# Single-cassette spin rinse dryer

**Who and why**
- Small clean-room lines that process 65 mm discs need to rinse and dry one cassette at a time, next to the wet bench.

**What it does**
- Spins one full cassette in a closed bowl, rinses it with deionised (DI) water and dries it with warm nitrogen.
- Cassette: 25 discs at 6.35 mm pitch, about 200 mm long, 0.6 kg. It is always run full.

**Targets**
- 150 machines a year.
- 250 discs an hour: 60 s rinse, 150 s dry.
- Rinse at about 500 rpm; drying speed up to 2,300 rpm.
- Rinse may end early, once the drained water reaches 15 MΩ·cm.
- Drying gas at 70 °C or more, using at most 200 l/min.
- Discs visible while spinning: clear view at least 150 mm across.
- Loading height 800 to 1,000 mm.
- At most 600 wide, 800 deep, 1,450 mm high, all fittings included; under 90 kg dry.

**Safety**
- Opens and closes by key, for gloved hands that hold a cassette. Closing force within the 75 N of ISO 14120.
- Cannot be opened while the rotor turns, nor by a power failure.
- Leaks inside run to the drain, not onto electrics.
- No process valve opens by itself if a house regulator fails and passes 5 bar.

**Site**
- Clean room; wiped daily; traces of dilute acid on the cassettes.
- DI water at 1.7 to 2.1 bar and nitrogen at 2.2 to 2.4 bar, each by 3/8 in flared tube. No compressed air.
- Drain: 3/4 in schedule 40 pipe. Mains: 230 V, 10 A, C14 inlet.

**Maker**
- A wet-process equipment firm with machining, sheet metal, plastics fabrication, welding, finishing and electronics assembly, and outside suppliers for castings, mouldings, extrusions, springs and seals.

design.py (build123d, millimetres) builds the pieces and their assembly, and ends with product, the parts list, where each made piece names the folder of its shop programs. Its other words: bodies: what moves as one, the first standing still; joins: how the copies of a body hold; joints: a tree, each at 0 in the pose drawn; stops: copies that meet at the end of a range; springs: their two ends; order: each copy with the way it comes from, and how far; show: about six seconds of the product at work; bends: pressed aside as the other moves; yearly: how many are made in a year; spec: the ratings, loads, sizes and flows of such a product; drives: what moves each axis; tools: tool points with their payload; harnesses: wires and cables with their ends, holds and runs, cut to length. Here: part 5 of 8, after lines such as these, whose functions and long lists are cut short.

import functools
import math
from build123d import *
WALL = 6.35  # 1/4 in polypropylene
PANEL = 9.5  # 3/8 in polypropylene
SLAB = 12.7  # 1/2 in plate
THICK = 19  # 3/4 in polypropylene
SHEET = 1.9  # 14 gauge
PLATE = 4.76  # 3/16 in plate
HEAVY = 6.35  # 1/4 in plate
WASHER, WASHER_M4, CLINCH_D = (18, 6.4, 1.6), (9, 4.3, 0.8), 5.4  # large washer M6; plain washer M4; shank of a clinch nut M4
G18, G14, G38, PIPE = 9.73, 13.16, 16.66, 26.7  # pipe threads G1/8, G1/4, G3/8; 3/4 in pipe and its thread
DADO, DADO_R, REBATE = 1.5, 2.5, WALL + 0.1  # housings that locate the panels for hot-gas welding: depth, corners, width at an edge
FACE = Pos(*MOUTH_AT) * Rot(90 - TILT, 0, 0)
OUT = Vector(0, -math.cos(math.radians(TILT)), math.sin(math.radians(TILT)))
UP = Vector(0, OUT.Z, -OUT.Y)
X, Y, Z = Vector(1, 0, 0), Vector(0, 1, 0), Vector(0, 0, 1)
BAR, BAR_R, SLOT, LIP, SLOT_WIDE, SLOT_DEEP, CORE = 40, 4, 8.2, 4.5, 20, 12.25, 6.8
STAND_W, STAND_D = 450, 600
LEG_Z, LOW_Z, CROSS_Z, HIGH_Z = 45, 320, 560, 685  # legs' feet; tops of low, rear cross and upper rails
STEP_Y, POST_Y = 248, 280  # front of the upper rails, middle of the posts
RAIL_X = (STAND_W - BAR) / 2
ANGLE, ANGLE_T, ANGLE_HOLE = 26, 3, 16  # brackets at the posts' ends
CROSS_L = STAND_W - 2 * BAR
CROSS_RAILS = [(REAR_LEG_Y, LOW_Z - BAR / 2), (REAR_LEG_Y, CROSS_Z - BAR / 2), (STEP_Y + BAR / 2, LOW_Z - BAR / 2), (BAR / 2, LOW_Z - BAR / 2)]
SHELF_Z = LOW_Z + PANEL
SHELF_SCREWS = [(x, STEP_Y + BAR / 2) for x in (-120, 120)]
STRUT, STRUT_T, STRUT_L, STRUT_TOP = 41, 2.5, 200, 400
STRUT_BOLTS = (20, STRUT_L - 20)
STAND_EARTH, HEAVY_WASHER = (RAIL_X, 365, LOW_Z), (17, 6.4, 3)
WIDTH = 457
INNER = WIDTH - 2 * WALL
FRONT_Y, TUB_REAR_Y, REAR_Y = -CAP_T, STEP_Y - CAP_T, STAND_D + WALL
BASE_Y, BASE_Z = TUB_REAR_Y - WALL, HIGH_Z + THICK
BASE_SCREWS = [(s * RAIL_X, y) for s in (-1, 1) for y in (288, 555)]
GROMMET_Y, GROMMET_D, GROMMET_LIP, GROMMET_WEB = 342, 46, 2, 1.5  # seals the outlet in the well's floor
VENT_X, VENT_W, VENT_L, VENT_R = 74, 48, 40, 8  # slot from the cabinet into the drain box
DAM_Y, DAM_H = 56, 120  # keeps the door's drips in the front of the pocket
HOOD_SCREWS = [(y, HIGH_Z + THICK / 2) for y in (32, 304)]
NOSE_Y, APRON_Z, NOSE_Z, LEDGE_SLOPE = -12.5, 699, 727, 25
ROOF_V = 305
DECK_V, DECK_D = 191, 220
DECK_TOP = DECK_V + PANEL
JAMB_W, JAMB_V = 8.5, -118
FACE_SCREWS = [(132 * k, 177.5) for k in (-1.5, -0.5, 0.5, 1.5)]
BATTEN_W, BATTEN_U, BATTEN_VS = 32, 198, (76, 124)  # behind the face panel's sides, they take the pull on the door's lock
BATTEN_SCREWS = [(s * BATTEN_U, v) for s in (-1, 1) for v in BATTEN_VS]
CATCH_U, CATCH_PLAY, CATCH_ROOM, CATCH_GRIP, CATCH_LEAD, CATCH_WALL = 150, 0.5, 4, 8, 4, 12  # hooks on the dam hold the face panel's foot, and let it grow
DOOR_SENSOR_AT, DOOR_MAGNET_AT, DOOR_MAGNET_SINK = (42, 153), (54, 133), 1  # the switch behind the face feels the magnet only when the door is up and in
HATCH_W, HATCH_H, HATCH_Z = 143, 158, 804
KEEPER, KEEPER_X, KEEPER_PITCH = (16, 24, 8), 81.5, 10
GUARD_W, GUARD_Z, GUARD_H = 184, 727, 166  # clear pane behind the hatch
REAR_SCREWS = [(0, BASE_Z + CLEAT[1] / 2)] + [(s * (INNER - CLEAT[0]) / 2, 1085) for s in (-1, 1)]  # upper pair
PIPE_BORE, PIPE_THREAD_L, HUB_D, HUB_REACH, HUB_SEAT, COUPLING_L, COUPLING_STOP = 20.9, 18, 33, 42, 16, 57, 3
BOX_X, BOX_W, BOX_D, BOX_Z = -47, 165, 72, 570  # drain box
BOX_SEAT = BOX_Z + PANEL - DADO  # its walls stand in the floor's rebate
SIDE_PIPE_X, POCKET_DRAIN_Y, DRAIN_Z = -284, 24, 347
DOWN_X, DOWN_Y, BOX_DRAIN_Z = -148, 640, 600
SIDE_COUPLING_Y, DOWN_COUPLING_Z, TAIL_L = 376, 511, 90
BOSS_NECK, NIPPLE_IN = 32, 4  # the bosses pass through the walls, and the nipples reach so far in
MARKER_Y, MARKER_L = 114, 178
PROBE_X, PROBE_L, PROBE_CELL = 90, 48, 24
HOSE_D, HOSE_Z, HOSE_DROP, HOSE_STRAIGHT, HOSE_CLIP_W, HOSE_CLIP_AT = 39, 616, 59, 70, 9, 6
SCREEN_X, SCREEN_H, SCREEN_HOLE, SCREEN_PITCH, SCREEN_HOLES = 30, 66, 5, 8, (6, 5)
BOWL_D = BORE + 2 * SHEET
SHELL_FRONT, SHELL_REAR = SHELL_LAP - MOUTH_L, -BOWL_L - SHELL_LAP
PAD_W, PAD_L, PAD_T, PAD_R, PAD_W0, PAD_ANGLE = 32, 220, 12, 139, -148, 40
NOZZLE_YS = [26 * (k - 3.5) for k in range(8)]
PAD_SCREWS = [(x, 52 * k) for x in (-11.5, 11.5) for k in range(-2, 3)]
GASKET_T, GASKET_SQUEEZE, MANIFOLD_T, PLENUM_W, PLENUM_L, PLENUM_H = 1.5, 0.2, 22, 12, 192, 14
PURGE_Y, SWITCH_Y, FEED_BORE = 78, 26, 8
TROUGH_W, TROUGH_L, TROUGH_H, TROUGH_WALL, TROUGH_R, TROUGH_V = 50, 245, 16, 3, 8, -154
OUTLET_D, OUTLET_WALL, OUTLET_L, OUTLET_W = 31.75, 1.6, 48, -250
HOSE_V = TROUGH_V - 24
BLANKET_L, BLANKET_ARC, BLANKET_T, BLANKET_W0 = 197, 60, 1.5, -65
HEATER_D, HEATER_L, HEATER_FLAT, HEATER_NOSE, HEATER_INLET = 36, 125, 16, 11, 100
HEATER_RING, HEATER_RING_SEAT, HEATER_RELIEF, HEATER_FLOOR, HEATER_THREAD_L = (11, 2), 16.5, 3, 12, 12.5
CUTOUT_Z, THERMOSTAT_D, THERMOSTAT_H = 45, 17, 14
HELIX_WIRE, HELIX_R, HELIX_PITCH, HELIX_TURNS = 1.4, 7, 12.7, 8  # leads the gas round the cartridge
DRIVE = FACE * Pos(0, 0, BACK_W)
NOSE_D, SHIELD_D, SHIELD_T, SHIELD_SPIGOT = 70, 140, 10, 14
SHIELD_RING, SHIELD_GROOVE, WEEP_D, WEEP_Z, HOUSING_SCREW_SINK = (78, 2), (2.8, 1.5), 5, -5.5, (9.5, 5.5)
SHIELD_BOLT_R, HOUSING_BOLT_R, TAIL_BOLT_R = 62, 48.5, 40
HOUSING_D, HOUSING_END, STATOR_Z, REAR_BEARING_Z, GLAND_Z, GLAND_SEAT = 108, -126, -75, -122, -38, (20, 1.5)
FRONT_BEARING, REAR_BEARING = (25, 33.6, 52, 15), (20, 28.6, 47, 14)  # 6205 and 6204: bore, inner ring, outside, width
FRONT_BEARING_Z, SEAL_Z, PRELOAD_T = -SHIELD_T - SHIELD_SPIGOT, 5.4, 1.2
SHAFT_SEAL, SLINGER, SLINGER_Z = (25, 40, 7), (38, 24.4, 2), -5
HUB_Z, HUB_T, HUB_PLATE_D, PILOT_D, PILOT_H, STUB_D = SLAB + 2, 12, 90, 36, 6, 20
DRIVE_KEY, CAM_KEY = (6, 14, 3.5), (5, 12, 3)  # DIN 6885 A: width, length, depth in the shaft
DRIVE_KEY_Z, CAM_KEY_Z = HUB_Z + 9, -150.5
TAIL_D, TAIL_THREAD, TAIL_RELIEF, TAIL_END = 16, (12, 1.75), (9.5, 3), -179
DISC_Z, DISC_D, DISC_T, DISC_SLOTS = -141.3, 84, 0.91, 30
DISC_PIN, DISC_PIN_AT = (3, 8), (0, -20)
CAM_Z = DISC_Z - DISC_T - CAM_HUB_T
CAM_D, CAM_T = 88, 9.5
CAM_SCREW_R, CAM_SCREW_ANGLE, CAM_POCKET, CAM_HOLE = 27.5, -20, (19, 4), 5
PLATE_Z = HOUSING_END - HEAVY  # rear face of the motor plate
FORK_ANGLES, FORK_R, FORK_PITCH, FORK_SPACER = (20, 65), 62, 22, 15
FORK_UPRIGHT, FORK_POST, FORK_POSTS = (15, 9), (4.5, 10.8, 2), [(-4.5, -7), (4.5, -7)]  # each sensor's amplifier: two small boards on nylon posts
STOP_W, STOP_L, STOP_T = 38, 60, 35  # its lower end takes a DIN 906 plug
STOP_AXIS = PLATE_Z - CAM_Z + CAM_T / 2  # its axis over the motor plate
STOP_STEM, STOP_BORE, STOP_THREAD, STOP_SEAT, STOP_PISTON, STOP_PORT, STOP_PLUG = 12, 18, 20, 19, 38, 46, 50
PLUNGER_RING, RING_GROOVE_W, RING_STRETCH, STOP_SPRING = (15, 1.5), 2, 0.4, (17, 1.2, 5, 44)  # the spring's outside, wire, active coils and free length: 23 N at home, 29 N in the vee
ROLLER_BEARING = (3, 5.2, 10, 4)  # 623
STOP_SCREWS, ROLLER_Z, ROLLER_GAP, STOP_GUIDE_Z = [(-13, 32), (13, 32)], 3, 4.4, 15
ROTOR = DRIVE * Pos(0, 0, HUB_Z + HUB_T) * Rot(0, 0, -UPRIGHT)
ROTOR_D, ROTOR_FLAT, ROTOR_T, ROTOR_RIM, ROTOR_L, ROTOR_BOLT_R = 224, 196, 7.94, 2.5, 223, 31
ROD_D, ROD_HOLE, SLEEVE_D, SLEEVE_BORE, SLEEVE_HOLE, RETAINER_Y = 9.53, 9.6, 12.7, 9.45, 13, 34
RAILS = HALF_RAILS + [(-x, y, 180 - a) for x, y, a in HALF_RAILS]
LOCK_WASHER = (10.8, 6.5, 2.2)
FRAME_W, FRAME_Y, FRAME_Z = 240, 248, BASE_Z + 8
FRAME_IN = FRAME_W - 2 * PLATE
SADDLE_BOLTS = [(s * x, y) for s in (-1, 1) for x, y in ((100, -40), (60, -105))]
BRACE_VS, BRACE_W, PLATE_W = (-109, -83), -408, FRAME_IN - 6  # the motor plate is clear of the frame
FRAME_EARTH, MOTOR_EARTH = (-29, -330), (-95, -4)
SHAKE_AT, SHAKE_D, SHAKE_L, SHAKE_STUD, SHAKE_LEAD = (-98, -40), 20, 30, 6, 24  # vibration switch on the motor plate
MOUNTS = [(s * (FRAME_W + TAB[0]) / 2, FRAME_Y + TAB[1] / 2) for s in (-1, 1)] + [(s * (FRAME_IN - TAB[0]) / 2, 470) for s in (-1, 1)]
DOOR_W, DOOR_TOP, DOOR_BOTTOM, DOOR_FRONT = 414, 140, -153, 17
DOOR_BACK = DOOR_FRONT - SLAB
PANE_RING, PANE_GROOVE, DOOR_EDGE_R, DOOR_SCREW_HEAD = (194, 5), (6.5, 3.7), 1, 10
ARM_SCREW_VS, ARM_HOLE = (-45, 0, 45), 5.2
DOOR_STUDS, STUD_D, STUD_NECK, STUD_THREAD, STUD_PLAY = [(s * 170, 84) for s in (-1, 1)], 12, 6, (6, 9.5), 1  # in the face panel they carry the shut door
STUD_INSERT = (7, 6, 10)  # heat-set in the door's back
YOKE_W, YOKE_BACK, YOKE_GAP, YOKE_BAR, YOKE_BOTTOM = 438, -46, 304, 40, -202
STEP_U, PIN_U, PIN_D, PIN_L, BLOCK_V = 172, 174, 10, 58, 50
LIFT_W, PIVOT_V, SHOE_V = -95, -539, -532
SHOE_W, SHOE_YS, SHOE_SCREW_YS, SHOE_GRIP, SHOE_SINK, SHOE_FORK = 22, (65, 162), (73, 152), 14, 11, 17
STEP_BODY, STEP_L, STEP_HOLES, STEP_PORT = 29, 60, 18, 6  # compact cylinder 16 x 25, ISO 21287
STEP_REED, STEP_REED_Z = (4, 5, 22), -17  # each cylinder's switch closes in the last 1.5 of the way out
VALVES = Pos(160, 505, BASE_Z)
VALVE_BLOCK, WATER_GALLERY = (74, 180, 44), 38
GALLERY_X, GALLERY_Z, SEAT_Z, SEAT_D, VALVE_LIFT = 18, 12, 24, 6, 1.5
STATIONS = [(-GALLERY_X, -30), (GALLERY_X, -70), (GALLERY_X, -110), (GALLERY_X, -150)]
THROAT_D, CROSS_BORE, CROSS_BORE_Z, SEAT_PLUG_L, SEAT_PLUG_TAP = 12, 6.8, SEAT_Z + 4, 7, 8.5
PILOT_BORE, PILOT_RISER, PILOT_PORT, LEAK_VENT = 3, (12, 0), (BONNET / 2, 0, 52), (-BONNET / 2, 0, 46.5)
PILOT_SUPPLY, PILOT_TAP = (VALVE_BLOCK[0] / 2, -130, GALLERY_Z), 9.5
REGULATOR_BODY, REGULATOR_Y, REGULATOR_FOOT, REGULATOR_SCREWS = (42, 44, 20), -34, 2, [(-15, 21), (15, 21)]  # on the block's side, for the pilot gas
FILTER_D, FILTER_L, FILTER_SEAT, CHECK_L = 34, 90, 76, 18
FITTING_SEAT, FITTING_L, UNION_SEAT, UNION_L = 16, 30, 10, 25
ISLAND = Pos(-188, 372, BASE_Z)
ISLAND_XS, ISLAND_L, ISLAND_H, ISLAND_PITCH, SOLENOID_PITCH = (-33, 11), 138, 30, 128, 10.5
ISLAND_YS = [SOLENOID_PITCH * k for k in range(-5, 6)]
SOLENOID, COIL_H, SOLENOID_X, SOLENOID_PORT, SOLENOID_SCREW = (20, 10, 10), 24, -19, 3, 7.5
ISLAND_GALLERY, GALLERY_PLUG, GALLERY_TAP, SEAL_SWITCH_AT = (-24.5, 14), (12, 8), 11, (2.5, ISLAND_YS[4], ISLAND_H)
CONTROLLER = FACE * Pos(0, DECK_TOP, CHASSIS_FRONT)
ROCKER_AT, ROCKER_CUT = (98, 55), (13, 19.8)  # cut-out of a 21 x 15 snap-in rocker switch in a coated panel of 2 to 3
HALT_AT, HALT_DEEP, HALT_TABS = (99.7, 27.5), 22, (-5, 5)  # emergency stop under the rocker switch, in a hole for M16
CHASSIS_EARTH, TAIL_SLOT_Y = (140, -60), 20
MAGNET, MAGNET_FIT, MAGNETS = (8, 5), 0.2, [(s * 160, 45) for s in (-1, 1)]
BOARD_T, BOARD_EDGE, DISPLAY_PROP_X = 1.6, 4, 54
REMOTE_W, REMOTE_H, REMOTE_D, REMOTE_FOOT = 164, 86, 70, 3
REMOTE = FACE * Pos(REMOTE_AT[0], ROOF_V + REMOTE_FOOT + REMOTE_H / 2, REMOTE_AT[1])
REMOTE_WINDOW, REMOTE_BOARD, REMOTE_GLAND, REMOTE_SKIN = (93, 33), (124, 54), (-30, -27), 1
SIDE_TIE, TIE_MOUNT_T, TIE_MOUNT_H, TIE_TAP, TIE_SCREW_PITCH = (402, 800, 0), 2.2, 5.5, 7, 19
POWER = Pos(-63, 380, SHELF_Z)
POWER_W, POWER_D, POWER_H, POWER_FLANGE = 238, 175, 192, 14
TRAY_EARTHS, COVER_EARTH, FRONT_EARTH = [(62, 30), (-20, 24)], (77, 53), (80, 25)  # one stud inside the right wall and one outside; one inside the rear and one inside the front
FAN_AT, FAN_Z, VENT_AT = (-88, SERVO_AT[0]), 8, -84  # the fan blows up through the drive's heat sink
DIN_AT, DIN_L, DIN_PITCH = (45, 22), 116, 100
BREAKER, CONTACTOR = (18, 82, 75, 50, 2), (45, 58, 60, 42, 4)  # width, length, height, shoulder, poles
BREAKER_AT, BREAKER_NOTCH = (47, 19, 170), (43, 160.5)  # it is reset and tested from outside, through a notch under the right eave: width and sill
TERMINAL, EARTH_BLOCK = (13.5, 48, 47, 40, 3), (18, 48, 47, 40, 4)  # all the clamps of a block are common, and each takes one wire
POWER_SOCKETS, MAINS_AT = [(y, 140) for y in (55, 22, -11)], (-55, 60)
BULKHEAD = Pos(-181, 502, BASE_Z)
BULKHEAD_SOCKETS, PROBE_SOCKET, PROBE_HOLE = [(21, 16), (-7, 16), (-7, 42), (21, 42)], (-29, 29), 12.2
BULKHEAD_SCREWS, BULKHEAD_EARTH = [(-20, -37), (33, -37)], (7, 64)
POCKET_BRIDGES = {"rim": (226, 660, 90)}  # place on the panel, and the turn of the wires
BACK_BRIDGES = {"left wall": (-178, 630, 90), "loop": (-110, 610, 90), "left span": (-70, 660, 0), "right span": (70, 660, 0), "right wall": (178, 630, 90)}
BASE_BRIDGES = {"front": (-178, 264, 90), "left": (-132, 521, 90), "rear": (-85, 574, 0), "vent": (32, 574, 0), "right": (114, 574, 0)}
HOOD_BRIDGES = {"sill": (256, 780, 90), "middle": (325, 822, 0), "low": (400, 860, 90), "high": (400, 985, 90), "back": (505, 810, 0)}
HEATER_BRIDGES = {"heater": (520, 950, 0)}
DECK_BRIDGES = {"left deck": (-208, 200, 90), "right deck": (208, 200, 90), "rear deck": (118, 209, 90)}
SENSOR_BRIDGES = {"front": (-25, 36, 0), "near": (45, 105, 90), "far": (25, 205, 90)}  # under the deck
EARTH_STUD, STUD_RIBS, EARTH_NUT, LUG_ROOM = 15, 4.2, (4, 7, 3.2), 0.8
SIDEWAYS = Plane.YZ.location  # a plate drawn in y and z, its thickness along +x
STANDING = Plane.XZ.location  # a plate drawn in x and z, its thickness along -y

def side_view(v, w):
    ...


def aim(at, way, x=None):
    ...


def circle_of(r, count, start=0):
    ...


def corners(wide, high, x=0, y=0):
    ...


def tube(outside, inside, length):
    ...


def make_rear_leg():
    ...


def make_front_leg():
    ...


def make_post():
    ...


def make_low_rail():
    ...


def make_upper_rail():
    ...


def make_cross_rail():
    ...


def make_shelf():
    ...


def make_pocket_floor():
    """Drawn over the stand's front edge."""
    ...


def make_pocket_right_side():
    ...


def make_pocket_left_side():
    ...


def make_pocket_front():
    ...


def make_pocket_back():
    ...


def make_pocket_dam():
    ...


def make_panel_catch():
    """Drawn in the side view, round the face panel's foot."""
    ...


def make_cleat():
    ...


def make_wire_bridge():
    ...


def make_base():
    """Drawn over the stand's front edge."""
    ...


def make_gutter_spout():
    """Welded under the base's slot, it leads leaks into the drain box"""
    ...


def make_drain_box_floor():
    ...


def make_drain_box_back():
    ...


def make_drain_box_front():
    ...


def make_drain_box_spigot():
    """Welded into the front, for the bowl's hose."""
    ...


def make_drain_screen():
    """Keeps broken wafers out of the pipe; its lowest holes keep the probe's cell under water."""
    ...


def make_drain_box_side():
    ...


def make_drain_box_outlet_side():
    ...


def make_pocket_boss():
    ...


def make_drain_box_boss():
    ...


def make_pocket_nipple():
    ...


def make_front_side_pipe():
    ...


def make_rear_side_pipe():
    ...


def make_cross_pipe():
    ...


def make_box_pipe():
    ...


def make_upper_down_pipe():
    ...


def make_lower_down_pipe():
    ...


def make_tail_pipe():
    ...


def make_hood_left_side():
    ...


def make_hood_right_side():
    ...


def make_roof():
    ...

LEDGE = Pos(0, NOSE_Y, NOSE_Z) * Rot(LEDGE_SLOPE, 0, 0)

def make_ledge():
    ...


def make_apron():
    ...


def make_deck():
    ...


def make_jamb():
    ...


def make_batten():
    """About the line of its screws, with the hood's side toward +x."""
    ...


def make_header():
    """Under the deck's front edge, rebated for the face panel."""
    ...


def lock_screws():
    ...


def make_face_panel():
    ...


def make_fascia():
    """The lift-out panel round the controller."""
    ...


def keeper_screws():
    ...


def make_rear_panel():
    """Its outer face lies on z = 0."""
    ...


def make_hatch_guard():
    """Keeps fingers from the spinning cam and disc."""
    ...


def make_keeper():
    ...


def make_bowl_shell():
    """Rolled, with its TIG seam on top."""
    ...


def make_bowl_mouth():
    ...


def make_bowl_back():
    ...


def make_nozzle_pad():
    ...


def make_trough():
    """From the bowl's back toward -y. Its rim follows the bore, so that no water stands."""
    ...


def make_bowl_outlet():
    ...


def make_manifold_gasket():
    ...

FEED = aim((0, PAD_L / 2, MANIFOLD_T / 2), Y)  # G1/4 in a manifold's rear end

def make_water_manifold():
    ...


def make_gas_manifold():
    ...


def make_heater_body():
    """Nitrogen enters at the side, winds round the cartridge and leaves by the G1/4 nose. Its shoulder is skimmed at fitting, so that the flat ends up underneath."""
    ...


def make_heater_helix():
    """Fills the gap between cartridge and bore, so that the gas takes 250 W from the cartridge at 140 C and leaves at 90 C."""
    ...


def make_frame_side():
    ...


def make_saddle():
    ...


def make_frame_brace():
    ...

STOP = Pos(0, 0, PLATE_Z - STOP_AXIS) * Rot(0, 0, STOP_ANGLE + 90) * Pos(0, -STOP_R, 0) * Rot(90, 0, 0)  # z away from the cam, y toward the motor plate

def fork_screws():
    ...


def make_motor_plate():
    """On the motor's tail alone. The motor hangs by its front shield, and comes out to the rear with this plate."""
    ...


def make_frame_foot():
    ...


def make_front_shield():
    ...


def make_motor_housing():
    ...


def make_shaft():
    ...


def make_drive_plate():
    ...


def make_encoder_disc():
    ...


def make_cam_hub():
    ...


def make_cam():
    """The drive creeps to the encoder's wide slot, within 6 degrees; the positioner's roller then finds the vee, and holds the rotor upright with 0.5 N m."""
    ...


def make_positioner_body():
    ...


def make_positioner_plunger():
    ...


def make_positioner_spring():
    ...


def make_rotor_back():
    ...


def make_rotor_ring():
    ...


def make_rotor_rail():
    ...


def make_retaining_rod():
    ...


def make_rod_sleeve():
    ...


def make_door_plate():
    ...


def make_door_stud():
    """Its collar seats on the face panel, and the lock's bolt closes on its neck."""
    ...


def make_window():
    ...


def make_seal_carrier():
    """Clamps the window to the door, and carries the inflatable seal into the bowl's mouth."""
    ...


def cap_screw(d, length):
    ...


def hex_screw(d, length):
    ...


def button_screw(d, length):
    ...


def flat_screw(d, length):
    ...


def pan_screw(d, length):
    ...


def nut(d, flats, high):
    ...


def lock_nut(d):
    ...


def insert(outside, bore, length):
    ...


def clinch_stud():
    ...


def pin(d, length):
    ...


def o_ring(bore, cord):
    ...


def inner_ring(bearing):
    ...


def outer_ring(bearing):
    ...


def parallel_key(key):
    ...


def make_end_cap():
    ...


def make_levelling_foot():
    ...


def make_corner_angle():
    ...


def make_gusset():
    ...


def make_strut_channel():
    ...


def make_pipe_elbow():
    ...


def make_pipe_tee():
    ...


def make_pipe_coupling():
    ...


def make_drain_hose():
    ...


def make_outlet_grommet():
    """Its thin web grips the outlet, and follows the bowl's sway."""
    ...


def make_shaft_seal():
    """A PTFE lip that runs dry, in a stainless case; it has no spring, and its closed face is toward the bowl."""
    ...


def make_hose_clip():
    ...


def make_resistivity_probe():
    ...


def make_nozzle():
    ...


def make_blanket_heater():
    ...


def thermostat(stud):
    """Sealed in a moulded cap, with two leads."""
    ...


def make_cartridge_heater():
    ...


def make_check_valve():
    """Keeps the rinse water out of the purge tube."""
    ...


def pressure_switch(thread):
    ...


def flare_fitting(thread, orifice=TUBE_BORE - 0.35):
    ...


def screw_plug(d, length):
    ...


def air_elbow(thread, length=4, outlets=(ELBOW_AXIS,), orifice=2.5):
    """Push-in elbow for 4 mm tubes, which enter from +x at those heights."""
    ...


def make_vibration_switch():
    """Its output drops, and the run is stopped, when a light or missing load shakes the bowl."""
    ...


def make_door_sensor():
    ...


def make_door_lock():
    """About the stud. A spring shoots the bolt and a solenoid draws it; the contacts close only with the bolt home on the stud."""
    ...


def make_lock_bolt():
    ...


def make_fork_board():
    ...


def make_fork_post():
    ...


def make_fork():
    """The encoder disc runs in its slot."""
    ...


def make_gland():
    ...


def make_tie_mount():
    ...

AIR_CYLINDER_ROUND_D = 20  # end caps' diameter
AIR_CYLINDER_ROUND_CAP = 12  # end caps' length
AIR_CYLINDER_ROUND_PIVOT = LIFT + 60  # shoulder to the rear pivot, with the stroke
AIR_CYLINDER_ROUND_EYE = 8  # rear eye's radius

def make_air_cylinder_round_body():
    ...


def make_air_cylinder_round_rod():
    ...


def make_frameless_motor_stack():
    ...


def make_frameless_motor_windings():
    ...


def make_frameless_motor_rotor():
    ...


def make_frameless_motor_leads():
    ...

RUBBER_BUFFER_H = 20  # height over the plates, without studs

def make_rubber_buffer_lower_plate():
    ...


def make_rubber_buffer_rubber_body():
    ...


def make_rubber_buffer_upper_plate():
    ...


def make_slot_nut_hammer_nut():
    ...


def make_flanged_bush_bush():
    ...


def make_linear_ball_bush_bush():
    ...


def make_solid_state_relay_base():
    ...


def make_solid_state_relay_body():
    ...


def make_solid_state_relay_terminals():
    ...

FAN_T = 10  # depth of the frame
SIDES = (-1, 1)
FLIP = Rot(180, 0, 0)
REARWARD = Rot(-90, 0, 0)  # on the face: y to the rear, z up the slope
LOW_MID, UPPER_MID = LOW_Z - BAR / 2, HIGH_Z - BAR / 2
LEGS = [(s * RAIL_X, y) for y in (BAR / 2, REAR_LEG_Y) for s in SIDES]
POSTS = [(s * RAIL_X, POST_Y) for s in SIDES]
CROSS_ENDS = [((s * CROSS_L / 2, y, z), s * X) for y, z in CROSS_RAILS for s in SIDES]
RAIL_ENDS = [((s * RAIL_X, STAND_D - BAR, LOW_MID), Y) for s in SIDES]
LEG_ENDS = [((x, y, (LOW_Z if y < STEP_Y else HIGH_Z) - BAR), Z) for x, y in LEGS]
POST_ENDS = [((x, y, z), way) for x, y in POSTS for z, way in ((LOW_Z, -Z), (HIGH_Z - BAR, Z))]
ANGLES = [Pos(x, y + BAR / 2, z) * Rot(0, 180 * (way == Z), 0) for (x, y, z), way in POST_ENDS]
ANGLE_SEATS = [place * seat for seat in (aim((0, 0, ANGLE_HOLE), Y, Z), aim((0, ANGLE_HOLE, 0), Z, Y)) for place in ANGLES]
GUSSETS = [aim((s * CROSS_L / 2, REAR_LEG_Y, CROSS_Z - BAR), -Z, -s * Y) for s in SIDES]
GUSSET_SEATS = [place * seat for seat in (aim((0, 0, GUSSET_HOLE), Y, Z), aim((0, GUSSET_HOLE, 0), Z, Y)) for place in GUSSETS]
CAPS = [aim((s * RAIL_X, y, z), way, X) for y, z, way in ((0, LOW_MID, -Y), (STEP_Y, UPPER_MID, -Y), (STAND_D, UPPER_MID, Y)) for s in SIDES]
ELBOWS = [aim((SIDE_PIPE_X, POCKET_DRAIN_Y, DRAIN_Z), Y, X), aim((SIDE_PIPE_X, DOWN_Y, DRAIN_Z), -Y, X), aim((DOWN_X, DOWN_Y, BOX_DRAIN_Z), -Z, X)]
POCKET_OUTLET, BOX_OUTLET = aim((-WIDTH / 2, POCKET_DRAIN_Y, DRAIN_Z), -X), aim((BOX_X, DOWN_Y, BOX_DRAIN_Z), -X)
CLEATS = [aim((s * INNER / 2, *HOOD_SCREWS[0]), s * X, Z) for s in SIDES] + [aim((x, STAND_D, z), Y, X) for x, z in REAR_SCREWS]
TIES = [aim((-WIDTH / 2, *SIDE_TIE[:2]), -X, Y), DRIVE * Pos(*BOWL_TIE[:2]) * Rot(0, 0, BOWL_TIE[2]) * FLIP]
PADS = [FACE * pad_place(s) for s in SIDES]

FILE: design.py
WATER, GAS = [pad * Pos(0, 0, PAD_T + GASKET_T - GASKET_SQUEEZE) for pad in PADS]
HEATER = aim((GAS * FEED).position, -OUT, -UP)
HEATER_PORT = HEATER * aim((HEATER_FLAT, 0, HEATER_INLET), X)
CUTOUT = HEATER * aim((HEATER_FLAT, 0, CUTOUT_Z), X)
PURGES = [place * Pos(0, PURGE_Y, MANIFOLD_T) * Rot(0, 0, 90) for place in (WATER, GAS)]
BLANKETS = [FACE * Rot(0, 0, a) * Pos(0, 0, BLANKET_W0) for a in (180, 0)]
THERMOSTAT = aim((BOWL_D / 2 + BLANKET_T, 0, 30 - BLANKET_L), X)
STATOR = DRIVE * Pos(0, 0, STATOR_Z) * Rot(0, 0, -100)  # its leads under the gland
CAM_FACE = DRIVE * Pos(0, 0, CAM_Z - CAM_T)
FORKS = [DRIVE * Rot(0, 0, a) * Pos(FORK_R, 0, PLATE_Z - FORK_SPACER) for a in FORK_ANGLES]
POSITIONER = DRIVE * STOP
STOP_ELBOW = POSITIONER * aim((STOP_W / 2, 0, STOP_PORT), X, -Y - 0.5 * Z)
ROLLER = POSITIONER * aim((0, -2, ROLLER_Z), Y)
SHAKE = DRIVE * Pos(*SHAKE_AT, PLATE_Z) * FLIP
EARTHS = [(aim((-FRAME_W / 2, *side_view(*FRAME_EARTH)), -X), PLATE), (DRIVE * Pos(*MOTOR_EARTH, HOUSING_END), HEAVY)]  # where each stud stands out, and its plate
LEFT_WALL, RIGHT_WALL = [Pos(s * INNER / 2, 0) * SIDEWAYS for s in SIDES]
DECK = FACE * Pos(0, DECK_V) * REARWARD
BRIDGE_FACES = [  # panel, its face, the side of that face on which they stand, and the bridges
    ("Pocket left side", LEFT_WALL, 1, POCKET_BRIDGES), ("Pocket right side", RIGHT_WALL, -1, POCKET_BRIDGES),
    ("Pocket back", Pos(0, BASE_Y) * STANDING, 1, BACK_BRIDGES), ("Base", Pos(0, 0, BASE_Z), 1, BASE_BRIDGES),
    ("Hood left side", LEFT_WALL, 1, HOOD_BRIDGES), ("Hood right side", RIGHT_WALL, -1, HOOD_BRIDGES | HEATER_BRIDGES),
    ("Deck", DECK * Pos(0, 0, PANEL), 1, DECK_BRIDGES), ("Deck", DECK, -1, SENSOR_BRIDGES),
]
BRIDGES = {(panel, name): face * Pos(x, y) * Rot(0, 0, a) * Rot(90 * side, 0, 0)
           for panel, face, side, spots in BRIDGE_FACES for name, (x, y, a) in spots.items()}  # x along the wires, y off the panel

DOOR = FACE * Pos(0, 0, DOOR_BACK)
DOOR_SIDES = [FACE * Rot(0, 0, a) for a in (180, 0)]
ARM_SEATS = [[side * aim((DOOR_W / 2, v, DOOR_BACK + SLAB / 2), X) for v in ARM_SCREW_VS] for side in DOOR_SIDES]
LOCK = FACE * Pos(*DOOR_STUDS[0], -PANEL)
PINS = corners(2 * PIN_U, 2 * BLOCK_V)
STEPS = [FACE * Pos(s * STEP_U, 0, YOKE_BACK) for s in SIDES]
STEP_SWITCHES = [place * Rot(0, 0, 180 * (s < 0)) * Pos((STEP_BODY + STEP_REED[0]) / 2, 0, STEP_REED_Z) for place, s in zip(STEPS, SIDES)]
LIFT_PINS = [FACE * aim((s * (RAIL_X - SHOE_W / 2), PIVOT_V, LIFT_W), s * X, -s * Z) for s in SIDES]  # heads inward, clips upward
LIFTS = [FACE * aim((s * RAIL_X, PIVOT_V + AIR_CYLINDER_ROUND_PIVOT, LIFT_W), Y, X) for s in SIDES]
LIFT_PORTS = (-AIR_CYLINDER_ROUND_CAP / 2, AIR_CYLINDER_ROUND_EYE + AIR_CYLINDER_ROUND_CAP / 2 - AIR_CYLINDER_ROUND_PIVOT)
LIFT_ELBOWS = [place * aim((0, AIR_CYLINDER_ROUND_D / 2, z), Y, way) for place in LIFTS for z, way in zip(LIFT_PORTS, (-Z, Z))]
STEP_ELBOWS = [place * aim((0, -STEP_BODY / 2, z), -Y, -Z) * Rot(0, 0, s * a) for place, s in zip(STEPS, SIDES) for z, a in ((-STEP_PORT, -18), (STEP_PORT - STEP_L, -40))]
REED_Z = -30

POPPETS = [VALVES * Pos(x, y) * Rot(0, 0, 90 * (x < 0)) for x, y in STATIONS]
PILOT_ELBOWS = [place * aim(PILOT_PORT, X, Z + Y * (k > 0)) for k, place in enumerate(POPPETS)] + [VALVES * aim(PILOT_SUPPLY, X, Y)]
REGULATOR = VALVES * aim((VALVE_BLOCK[0] / 2, REGULATOR_Y, 0), X, Y)
INLET_PORTS = [VALVES * aim((s * GALLERY_X, 0, GALLERY_Z), Y, Z) for s in SIDES]
INLETS = [VALVES * Pos(s * GALLERY_X, seat, GALLERY_Z) for s, seat in zip(SIDES, (FITTING_SEAT, FILTER_SEAT))]
SOLENOIDS = [ISLAND * Pos(SOLENOID_X, y, ISLAND_H) for y in ISLAND_YS[:-1]]
SUPPLY_SWITCH, SEAL_SWITCH = VALVES * aim((GALLERY_X, -VALVE_BLOCK[1], GALLERY_Z), -Y, X), ISLAND * Pos(*SEAL_SWITCH_AT) * Rot(0, 0, 90)
ROCKER = CONTROLLER * Pos(*ROCKER_AT) * Rot(0, 0, 90)
HALT = CONTROLLER * Pos(*HALT_AT)
REMOTE_OUTLET = REMOTE * aim((*REMOTE_GLAND, -REMOTE_D), -Z, -X)
SOCKETS = [POWER * aim((POWER_W / 2, y, z), X) for y, z in POWER_SOCKETS] + [BULKHEAD * aim((x, 0, z), Y) for x, z in [PROBE_SOCKET] + BULKHEAD_SOCKETS]
SOCKET_NAMES = ["Box control socket", "Box heater socket", "Box motor socket", "Probe socket", "Cabinet motor socket", "Cabinet control socket", "Remote socket", "Cabinet heater socket"]
FAN = POWER * Pos(*FAN_AT, FAN_Z + FAN_T) * FLIP
DIN = POWER * Pos(*DIN_AT, SHEET)
RAIL_UNITS = {"Contactor-1": (-13, CONTACTOR), "Terminal-1": (16.5, TERMINAL), "Terminal-2": (30.2, TERMINAL), "Earth terminal-1": (46.2, EARTH_BLOCK)}  # along the rail
BREAKER_SEAT = POWER * aim(BREAKER_AT, X, -Y)
CLAMPED = {"Circuit breaker-1": (BREAKER_SEAT, BREAKER), **{name: (DIN * Pos(0, y), size) for name, (y, size) in RAIL_UNITS.items()}}
MAINS = POWER * aim((POWER_W / 2, *MAINS_AT), X, Y)
SHEET_EARTHS = [POWER * aim((POWER_W / 2 - SHEET, *TRAY_EARTHS[0]), -X), POWER * aim((POWER_W / 2, *TRAY_EARTHS[1]), X), POWER * aim((COVER_EARTH[0], POWER_D / 2 - SHEET, COVER_EARTH[1]), -Y),
                BULKHEAD * aim((BULKHEAD_EARTH[0], -SHEET, BULKHEAD_EARTH[1]), -Y), CONTROLLER * aim((CHASSIS_EARTH[0], SHEET, CHASSIS_EARTH[1]), Y),
                POWER * aim((FRONT_EARTH[0], SHEET - POWER_D / 2, FRONT_EARTH[1]), Y)]
EARTH_POINTS = [place for place, plate in EARTHS] + SHEET_EARTHS
LUG_Z = WASHER_M4[2] + EARTH_NUT[2]


def in_slot(at, way):
    """Under the lips of the slot that lies that way from a section's face."""
    return aim(Vector(at) + way * LIP, way)


def slot_nut(at, out, along):
    return aim(Vector(at) - out * LIP, out, along)


if __name__ == "__main__":
    stand_screw, hammer_nut, m8_nut = button_screw(8, 20), make_slot_nut_hammer_nut(), nut(8, 13, 6.8)
    mount_foot, mount_rubber, mount_head = make_rubber_buffer_lower_plate(), make_rubber_buffer_rubber_body(), make_rubber_buffer_upper_plate()
    lift_cylinder, lift_rod, guide_bush, pin_bush = make_air_cylinder_round_body(), make_air_cylinder_round_rod(), make_flanged_bush_bush(), make_linear_ball_bush_bush()
    relay_base, relay_body, relay_terminals = make_solid_state_relay_base(), make_solid_state_relay_body(), make_solid_state_relay_terminals()
    seat_plug, gallery_plug = screw_plug(G18, SEAT_PLUG_L), screw_plug(*GALLERY_PLUG)
    assembly = Compound(children=[
        *[aim((-CROSS_L / 2, y, z), X, Y) * make_cross_rail() for y, z in CROSS_RAILS],  # Cross rail
        *[aim((s * RAIL_X, 0, LOW_MID), Y, X) * make_low_rail() for s in SIDES],  # Low rail
        *[aim((s * RAIL_X, STEP_Y, UPPER_MID), Y, X) * make_upper_rail() for s in SIDES],  # Upper rail
        *[Pos(x, y, LEG_Z) * make_front_leg() for x, y in LEGS[:2]],  # Front leg
        *[Pos(x, y, LEG_Z) * make_rear_leg() for x, y in LEGS[2:]],  # Rear leg
        *[Pos(x, y, LOW_Z) * make_post() for x, y in POSTS],  # Post
        *[in_slot(*end) * stand_screw for end in CROSS_ENDS],  # Cross rail screw
        *[in_slot(*end) * stand_screw for end in RAIL_ENDS],  # Low rail screw
        *[in_slot(*end) * stand_screw for end in LEG_ENDS],  # Leg screw
        *[in_slot(*end) * stand_screw for end in POST_ENDS],  # Post screw
        *[place * make_corner_angle() for place in ANGLES],  # Corner angle
        *[seat * Pos(0, 0, ANGLE_T) * button_screw(6, 12) for seat in ANGLE_SEATS],  # Angle screw
        *[seat * Pos(0, 0, -LIP) * hammer_nut for seat in ANGLE_SEATS],  # Angle nut
        *[place * make_gusset() for place in GUSSETS],  # Gusset
        *[seat * Pos(0, 0, ANGLE_T) * button_screw(6, 12) for seat in GUSSET_SEATS],  # Gusset screw
        *[seat * Pos(0, 0, -LIP) * hammer_nut for seat in GUSSET_SEATS],  # Gusset nut
        *[place * make_end_cap() for place in CAPS],  # End cap
        *[Pos(x, y) * make_levelling_foot() for x, y in LEGS],  # Levelling foot
        *[Pos(x, y, LEG_Z) * FLIP * m8_nut for x, y in LEGS],  # Foot nut
        Pos(0, STEP_Y, LOW_Z) * make_shelf(),  # Shelf-1
        *[Pos(x, y, SHELF_Z) * tube(*WASHER) for x, y in SHELF_SCREWS],  # Shelf washer
        *[Pos(x, y, SHELF_Z + WASHER[2]) * button_screw(6, 20) for x, y in SHELF_SCREWS],  # Shelf screw
        *[slot_nut((x, y, LOW_Z), Z, X) * hammer_nut for x, y in SHELF_SCREWS],  # Shelf nut
        Pos(RAIL_X, STAND_D, STRUT_TOP) * make_strut_channel(),  # Strut channel-1
        *[aim((RAIL_X, STAND_D + STRUT_T, STRUT_TOP - z), Y) * tube(12, *WASHER[1:]) for z in STRUT_BOLTS],  # Strut washer
        *[aim((RAIL_X, STAND_D + STRUT_T + WASHER[2], STRUT_TOP - z), Y) * cap_screw(6, 14) for z in STRUT_BOLTS],  # Strut screw
        *[slot_nut((RAIL_X, STAND_D, STRUT_TOP - z), Y, Z) * hammer_nut for z in STRUT_BOLTS],  # Strut nut
        slot_nut(STAND_EARTH, Z, Y) * hammer_nut,  # Stand earth nut-1
        Pos(*STAND_EARTH) * tube(*HEAVY_WASHER),  # Stand earth washer-1
        Pos(*STAND_EARTH) * Pos(0, 0, HEAVY_WASHER[2]) * button_screw(6, 12),  # Stand earth screw-1

        Pos(0, 0, LOW_Z) * make_pocket_floor(),  # Pocket floor-1
        Pos(-WIDTH / 2, 0) * SIDEWAYS * make_pocket_left_side(),  # Pocket left side-1
        RIGHT_WALL * make_pocket_right_side(),  # Pocket right side-1
        Pos(0, FRONT_Y + WALL, LOW_Z) * STANDING * make_pocket_front(),  # Pocket front-1
        Pos(0, TUB_REAR_Y, LOW_Z) * STANDING * make_pocket_back(),  # Pocket back-1
        Pos(0, DAM_Y + WALL, SHELF_Z - DADO) * STANDING * make_pocket_dam(),  # Pocket dam-1
        *[Pos(s * CATCH_U, 0) * SIDEWAYS * make_panel_catch() for s in SIDES],  # Panel catch
        Pos(0, 0, HIGH_Z) * make_base(),  # Base-1
        Pos(VENT_X, STAND_D, HIGH_Z) * make_gutter_spout(),  # Gutter spout-1
        Pos(0, GROMMET_Y, HIGH_Z) * make_outlet_grommet(),  # Outlet grommet-1
        *[place * make_cleat() for place in CLEATS],  # Cleat
        *[Pos(x, y, BASE_Z) * tube(*WASHER) for x, y in BASE_SCREWS],  # Base washer
        *[Pos(x, y, BASE_Z + WASHER[2]) * button_screw(6, 30) for x, y in BASE_SCREWS],  # Base screw
        *[slot_nut((x, y, HIGH_Z), Z, Y) * hammer_nut for x, y in BASE_SCREWS],  # Base nut
        Pos(BOX_X, STAND_D, BOX_Z) * make_drain_box_floor(),  # Drain box floor-1
        Pos(BOX_X, REAR_Y, BOX_SEAT) * STANDING * make_drain_box_front(),  # Drain box front-1
        Pos(BOX_X, STAND_D + BOX_D, BOX_SEAT) * STANDING * make_drain_box_back(),  # Drain box back-1
        Pos(BOX_X, REAR_Y, BOX_SEAT) * SIDEWAYS * make_drain_box_outlet_side(),  # Drain box outlet side-1
        Pos(BOX_X + BOX_W - WALL, REAR_Y, BOX_SEAT) * SIDEWAYS * make_drain_box_side(),  # Drain box side-1
        aim((VENT_X, REAR_Y, HOSE_Z), -Y) * make_drain_box_spigot(),  # Drain box spigot-1
        Pos(SCREEN_X, STAND_D + BOX_D / 2, BOX_Z + PANEL) * SIDEWAYS * make_drain_screen(),  # Drain screen-1
        Pos(PROBE_X, DOWN_Y, BOX_Z) * make_resistivity_probe(),  # Resistivity probe-1
        POCKET_OUTLET * make_pocket_boss(),  # Pocket boss-1
        BOX_OUTLET * make_drain_box_boss(),  # Drain box boss-1
        POCKET_OUTLET * Pos(0, 0, -NIPPLE_IN) * make_pocket_nipple(),  # Pocket nipple-1
        BOX_OUTLET * Pos(0, 0, -NIPPLE_IN) * make_box_pipe(),  # Box pipe-1
        ELBOWS[0] * Pos(0, 0, HUB_SEAT) * make_front_side_pipe(),  # Front side pipe-1
        ELBOWS[1] * Pos(0, 0, HUB_SEAT) * make_rear_side_pipe(),  # Rear side pipe-1
        aim((SIDE_PIPE_X + HUB_SEAT, DOWN_Y, DRAIN_Z), X) * make_cross_pipe(),  # Cross pipe-1
        ELBOWS[2] * Pos(0, 0, HUB_SEAT) * make_upper_down_pipe(),  # Upper down pipe-1
        Pos(DOWN_X, DOWN_Y, DRAIN_Z + HUB_SEAT) * make_lower_down_pipe(),  # Lower down pipe-1
        Pos(DOWN_X, DOWN_Y, DRAIN_Z - HUB_SEAT) * FLIP * make_tail_pipe(),  # Tail pipe-1
        *[place * make_pipe_elbow() for place in ELBOWS],  # Pipe elbow
        aim((DOWN_X, DOWN_Y, DRAIN_Z), Z, -X) * make_pipe_tee(),  # Pipe tee-1
        aim((SIDE_PIPE_X, SIDE_COUPLING_Y, DRAIN_Z), Y) * make_pipe_coupling(),  # Pipe coupling-1
        Pos(DOWN_X, DOWN_Y, DOWN_COUPLING_Z) * make_pipe_coupling(),  # Pipe coupling-2
        aim((SIDE_PIPE_X, MARKER_Y, DRAIN_Z), Y) * tube(PIPE + 1, PIPE, MARKER_L),  # Pipe marker-1

        Pos(-WIDTH / 2, 0) * SIDEWAYS * make_hood_left_side(),  # Hood left side-1
        RIGHT_WALL * make_hood_right_side(),  # Hood right side-1
        FACE * Pos(0, ROOF_V - WALL) * REARWARD * make_roof(),  # Roof-1
        LEDGE * make_ledge(),  # Ledge-1
        Pos(0, NOSE_Y, APRON_Z) * make_apron(),  # Apron-1
        DECK * make_deck(),  # Deck-1
        *[FACE * Pos(s * (INNER - JAMB_W) / 2, JAMB_V, -PANEL) * make_jamb() for s in SIDES],  # Jamb
        FACE * Pos(0, DECK_V) * make_header(),  # Header-1
        *[FACE * Pos(s * BATTEN_U, 0, -PANEL - THICK / 2) * Rot(0, 180 * (s < 0), 0) * make_batten() for s in SIDES],  # Batten
        *[aim((s * WIDTH / 2, y, z), s * X) * flat_screw(5, 20) for s in SIDES for y, z in HOOD_SCREWS],  # Hood screw
        FACE * make_face_panel(),  # Face panel-1
        *[FACE * Pos(u, v) * flat_screw(4, 20) for u, v in FACE_SCREWS],  # Face screw
        *[FACE * Pos(u, v) * flat_screw(5, 30) for u, v in BATTEN_SCREWS],  # Batten screw
        FACE * Pos(*DOOR_SENSOR_AT, -PANEL) * make_door_sensor(),  # Door sensor-1
        FACE * Pos(*DOOR_SENSOR_AT) * flat_screw(4, 16),  # Sensor screw-1
        LOCK * make_door_lock(),  # Door lock-1
        LOCK * make_lock_bolt(),  # Lock bolt-1
        *[FACE * Pos(u, v) * flat_screw(4, 16) for u, v in lock_screws()],  # Lock screw
        FACE * Pos(0, DECK_TOP, -WALL) * make_fascia(),  # Fascia-1
        *[CONTROLLER * Pos(x, y) * pin(*MAGNET) for x, y in MAGNETS],  # Fascia magnet
        Pos(0, REAR_Y, BASE_Z) * STANDING * make_rear_panel(),  # Rear panel-1
        *[aim((x, REAR_Y, z), Y) * flat_screw(5, 20) for x, z in REAR_SCREWS],  # Rear screw
        *[aim((s * KEEPER_X, REAR_Y, HATCH_Z), Y, X) * make_keeper() for s in SIDES],  # Keeper
        *[aim((x, REAR_Y + KEEPER[2], z), Y) * flat_screw(3, 25) for x, z in keeper_screws()],  # Keeper screw
        Pos(0, STAND_D, GUARD_Z) * STANDING * make_hatch_guard(),  # Hatch guard-1
        *[aim((x, STAND_D - PLATE, z), -Y) * lock_nut(3) for x, z in keeper_screws()],  # Guard nut
        *[place * make_wire_bridge() for place in BRIDGES.values()],  # Wire bridge
        *[place * make_tie_mount() for place in TIES],  # Tie mount
        *[place * Pos(x, y, TIE_MOUNT_T) * flat_screw(3, 8) for place in TIES for x, y in circle_of(TIE_SCREW_PITCH / 2, 2)],  # Tie mount screw

        FACE * make_bowl_shell(),  # Bowl shell-1
        FACE * make_bowl_mouth(),  # Bowl mouth-1
        DRIVE * make_bowl_back(),  # Bowl back-1
        FACE * Pos(0, TROUGH_V, SHELL_REAR) * REARWARD * make_trough(),  # Trough-1
        FACE * aim((0, TROUGH_V + TROUGH_WALL, OUTLET_W), -Y) * make_bowl_outlet(),  # Bowl outlet-1
        Pos() * make_drain_hose(),  # Drain hose-1
        FACE * aim((0, HOSE_V - HOSE_CLIP_AT, OUTLET_W), -Y, Z) * make_hose_clip(),  # Hose clip-1
        aim((VENT_X, STAND_D - HOSE_CLIP_AT, HOSE_Z), -Y, X) * make_hose_clip(),  # Hose clip-2
        *[pad * make_nozzle_pad() for pad in PADS],  # Nozzle pad
        *[pad * Pos(0, y) * make_nozzle() for pad in PADS for y in NOZZLE_YS],  # Nozzle
        *[pad * Pos(0, 0, PAD_T) * make_manifold_gasket() for pad in PADS],  # Manifold gasket
        WATER * make_water_manifold(),  # Water manifold-1
        GAS * make_gas_manifold(),  # Gas manifold-1
        *[WATER * Pos(x, y, MANIFOLD_T) * tube(*WASHER_M4) for x, y in PAD_SCREWS],  # Manifold washer
        *[place * Pos(x, y, MANIFOLD_T) * cap_screw(4, 30) for place in (WATER * Pos(0, 0, WASHER_M4[2]), GAS) for x, y in PAD_SCREWS],  # Manifold screw
        WATER * FEED * flare_fitting(G14),  # Feed fitting-1
        PURGES[0] * make_check_valve(),  # Purge check valve-1
        PURGES[1] * flare_fitting(G18, 0.8),  # Orifice fitting-1
        GAS * Pos(0, SWITCH_Y, MANIFOLD_T) * pressure_switch(G18),  # Gas pressure switch-1
        HEATER * make_heater_body(),  # Heater body-1
        HEATER * Pos(0, 0, -0.45 * HEATER_RING[1]) * o_ring(*HEATER_RING),  # Nose O-ring-1
        HEATER * Pos(0, 0, HEATER_L) * make_cartridge_heater(),  # Cartridge heater-1
        HEATER * Pos(0, 0, HEATER_FLOOR + HELIX_WIRE / 2) * make_heater_helix(),  # Heater helix-1
        HEATER_PORT * flare_fitting(G18),  # Dry gas fitting-1
        CUTOUT * thermostat(4),  # Heater cut-out-1
        *[place * make_blanket_heater() for place in BLANKETS],  # Blanket heater
        *[place * THERMOSTAT * thermostat(0) for place in BLANKETS],  # Blanket thermostat

        *[Pos(x, 0) * SIDEWAYS * make_frame_side() for x in (-FRAME_W / 2, FRAME_IN / 2)],  # Frame side
        DRIVE * Pos(0, 0, -HEAVY) * make_saddle(),  # Saddle-1
        FACE * Pos(0, 0, BRACE_W) * make_frame_brace(),  # Frame brace-1
        DRIVE * Pos(0, 0, PLATE_Z) * make_motor_plate(),  # Motor plate-1
        *[Pos(x, y, BASE_Z + RUBBER_BUFFER_H) * make_frame_foot() for x, y in MOUNTS],  # Frame foot

        *[DRIVE * Pos(x, y, -HEAVY) * FLIP * tube(12, *WASHER[1:]) for x, y in SADDLE_BOLTS],  # Saddle washer
        *[DRIVE * Pos(x, y, -HEAVY - WASHER[2]) * FLIP * cap_screw(6, 14) for x, y in SADDLE_BOLTS],  # Saddle screw
        *[place * Pos(0, 0, -plate) * FLIP * cap_screw(4, 16) for place, plate in EARTHS],  # Earth stud
        *[place * Pos(0, 0, -SHEET) * clinch_stud() for place in SHEET_EARTHS],  # Clinch earth stud
        *[place * tube(*WASHER_M4) for place in EARTH_POINTS],  # Earth washer
        *[place * Pos(0, 0, WASHER_M4[2]) * nut(*EARTH_NUT) for place in EARTH_POINTS],  # Earth nut
        *[place * Pos(0, 0, LUG_Z + LUG_ROOM) * nut(*EARTH_NUT) for place in EARTH_POINTS],  # Lug nut
        *[Pos(x, y, BASE_Z) * mount_foot for x, y in MOUNTS],  # Mount foot
        *[Pos(x, y, BASE_Z) * mount_rubber for x, y in MOUNTS],  # Mount rubber
        *[Pos(x, y, BASE_Z) * mount_head for x, y in MOUNTS],  # Mount head
        *[Pos(x, y, BASE_Z + RUBBER_BUFFER_H + HEAVY) * lock_nut(8) for x, y in MOUNTS],  # Mount nut

        DRIVE * make_front_shield(),  # Front shield-1
        DRIVE * make_motor_housing(),  # Motor housing-1
        STATOR * make_frameless_motor_stack(),  # Motor stator-1
        STATOR * make_frameless_motor_windings(),  # Motor windings-1
        STATOR * make_frameless_motor_leads(),  # Motor leads-1
        STATOR * make_frameless_motor_rotor(),  # Motor magnets-1
        DRIVE * aim((0, HOUSING_D / 2 - GLAND_SEAT[1], GLAND_Z), Y) * make_gland(),  # Motor gland-1
        DRIVE * make_shaft(),  # Shaft-1
        DRIVE * Pos(0, 0, FRONT_BEARING_Z) * inner_ring(FRONT_BEARING),  # Front bearing inner-1
        DRIVE * Pos(0, 0, FRONT_BEARING_Z) * outer_ring(FRONT_BEARING),  # Front bearing outer-1
        DRIVE * Pos(0, 0, REAR_BEARING_Z) * inner_ring(REAR_BEARING),  # Rear bearing inner-1
        DRIVE * Pos(0, 0, REAR_BEARING_Z) * outer_ring(REAR_BEARING),  # Rear bearing outer-1
        DRIVE * Pos(0, 0, REAR_BEARING_Z - PRELOAD_T) * tube(46.5, 40, PRELOAD_T),  # Preload washer-1
        DRIVE * Pos(0, 0, SEAL_Z) * make_shaft_seal(),  # Shaft seal-1
        DRIVE * Pos(0, 0, SLINGER_Z) * tube(*SLINGER),  # Slinger-1
        DRIVE * Pos(0, 0, -SHIELD_GROOVE[1] / 2) * o_ring(*SHIELD_RING),  # Shield O-ring-1
        *[DRIVE * Pos(x, y, -HOUSING_SCREW_SINK[1]) * cap_screw(5, 16) for x, y in circle_of(HOUSING_BOLT_R, 4, 45)],  # Housing screw
        *[DRIVE * Pos(x, y, -SHIELD_T) * FLIP * cap_screw(6, 16) for x, y in circle_of(SHIELD_BOLT_R, 4, 45)],  # Shield screw
        *[DRIVE * Pos(x, y, PLATE_Z) * FLIP * cap_screw(5, 16) for x, y in circle_of(TAIL_BOLT_R, 4)],  # Tail screw
        DRIVE * Pos(0, 0, HUB_Z) * make_drive_plate(),  # Drive plate-1
        DRIVE * Pos(STUB_D / 2 - DRIVE_KEY[2], 0, DRIVE_KEY_Z) * parallel_key(DRIVE_KEY),  # Drive key-1
        DRIVE * Pos(0, 0, HUB_Z + HUB_T + PILOT_H) * tube(24, 8.4, 2),  # Drive washer-1
        DRIVE * Pos(0, 0, HUB_Z + HUB_T + PILOT_H + 2) * tube(13.5, 8.7, 2),  # Drive lock washer-1
        DRIVE * Pos(0, 0, HUB_Z + HUB_T + PILOT_H + 4) * button_screw(8, 20),  # Drive screw-1
        DRIVE * Pos(0, 0, DISC_Z - DISC_T) * make_encoder_disc(),  # Encoder disc-1
        DRIVE * Pos(0, 0, CAM_Z) * make_cam_hub(),  # Cam hub-1
        DRIVE * Pos(*DISC_PIN_AT, DISC_Z + 1 - DISC_PIN[1]) * pin(*DISC_PIN),  # Disc pin-1
        DRIVE * Pos(TAIL_D / 2 - CAM_KEY[2], 0, CAM_KEY_Z) * parallel_key(CAM_KEY),  # Cam key-1
        CAM_FACE * make_cam(),  # Cam-1
        *[CAM_FACE * Pos(x, y) * FLIP * tube(15, 5.3, 1) for x, y in circle_of(CAM_SCREW_R, 2, CAM_SCREW_ANGLE)],  # Cam washer
        *[CAM_FACE * Pos(x, y, -1) * FLIP * hex_screw(5, 16) for x, y in circle_of(CAM_SCREW_R, 2, CAM_SCREW_ANGLE)],  # Cam screw
        CAM_FACE * FLIP * tube(24, 13, 2.5),  # Tail washer-1
        CAM_FACE * Pos(0, 0, -2.5) * FLIP * lock_nut(TAIL_THREAD[0]),  # Tail nut-1
        *[place * make_fork_board() for place in FORKS],  # Fork board
        *[place * make_fork() for place in FORKS],  # Optical fork
        *[place * aim((-FORK_POST[1] / 2, y, z), X) * make_fork_post() for place in FORKS for y, z in FORK_POSTS],  # Fork post
        *[DRIVE * Pos(x, y, PLATE_Z - FORK_SPACER) * tube(6, 3.2, FORK_SPACER) for x, y in fork_screws()],  # Fork spacer
        *[DRIVE * Pos(x, y, PLATE_Z - FORK_SPACER - BOARD_T) * FLIP * pan_screw(3, 20) for x, y in fork_screws()],  # Fork screw
        SHAKE * make_vibration_switch(),  # Vibration switch-1
        POSITIONER * make_positioner_body(),  # Positioner body-1
        POSITIONER * make_positioner_plunger(),  # Positioner plunger-1
        POSITIONER * Pos(0, 0, STOP_SEAT) * make_positioner_spring(),  # Positioner spring-1
        POSITIONER * Pos(0, 0, STOP_PISTON + 3) * o_ring(*PLUNGER_RING),  # Plunger O-ring-1
        POSITIONER * Pos(0, 0, STOP_L) * screw_plug(STOP_THREAD, STOP_L - STOP_PLUG),  # Positioner plug-1
        STOP_ELBOW * air_elbow(5),  # Positioner elbow-1
        POSITIONER * aim((0, -STOP_STEM / 2, STOP_GUIDE_Z), -Y) * cap_screw(3, 6),  # Plunger screw-1
        ROLLER * inner_ring(ROLLER_BEARING),  # Roller inner-1
        ROLLER * outer_ring(ROLLER_BEARING),  # Roller outer-1
        ROLLER * Pos(0, 0, -3) * pin(3, 10),  # Roller pin-1
        *[POSITIONER * aim((x, STOP_AXIS - STOP_T, z), -Y) * hex_screw(4, 40) for x, z in STOP_SCREWS],  # Positioner screw

        ROTOR * make_rotor_back(),  # Rotor back-1
        ROTOR * Pos(0, 0, ROTOR_L - ROTOR_T) * make_rotor_ring(),  # Rotor ring-1
        *[ROTOR * Pos(x, y) * Rot(0, 0, a) * make_rotor_rail() for x, y, a in RAILS],  # Rotor rail
        ROTOR * Pos(0, RETAINER_Y) * make_retaining_rod(),  # Retaining rod-1
        ROTOR * Pos(0, RETAINER_Y, ROTOR_T) * make_rod_sleeve(),  # Rod sleeve-1
        *[ROTOR * Pos(x, y, ROTOR_T) * tube(*LOCK_WASHER) for x, y in circle_of(ROTOR_BOLT_R, 2)],  # Rotor lock washer
        *[ROTOR * Pos(x, y, ROTOR_T + LOCK_WASHER[2]) * cap_screw(6, 20) for x, y in circle_of(ROTOR_BOLT_R, 2)],  # Rotor screw

        DOOR * make_door_plate(),  # Door plate-1
        DOOR * Pos(*DOOR_MAGNET_AT, DOOR_MAGNET_SINK) * pin(*MAGNET),  # Door magnet-1
        *[DOOR * Pos(u, v) * FLIP * insert(*STUD_INSERT) for u, v in DOOR_STUDS],  # Stud insert
        *[DOOR * Pos(u, v) * make_door_stud() for u, v in DOOR_STUDS],  # Door stud
        DOOR * make_window(),  # Window-1
        DOOR * make_seal_carrier(),  # Seal carrier-1
        DOOR * Pos(0, 0, -WALL - PANE_GROOVE[1] / 2) * o_ring(*PANE_RING),  # Window O-ring-1
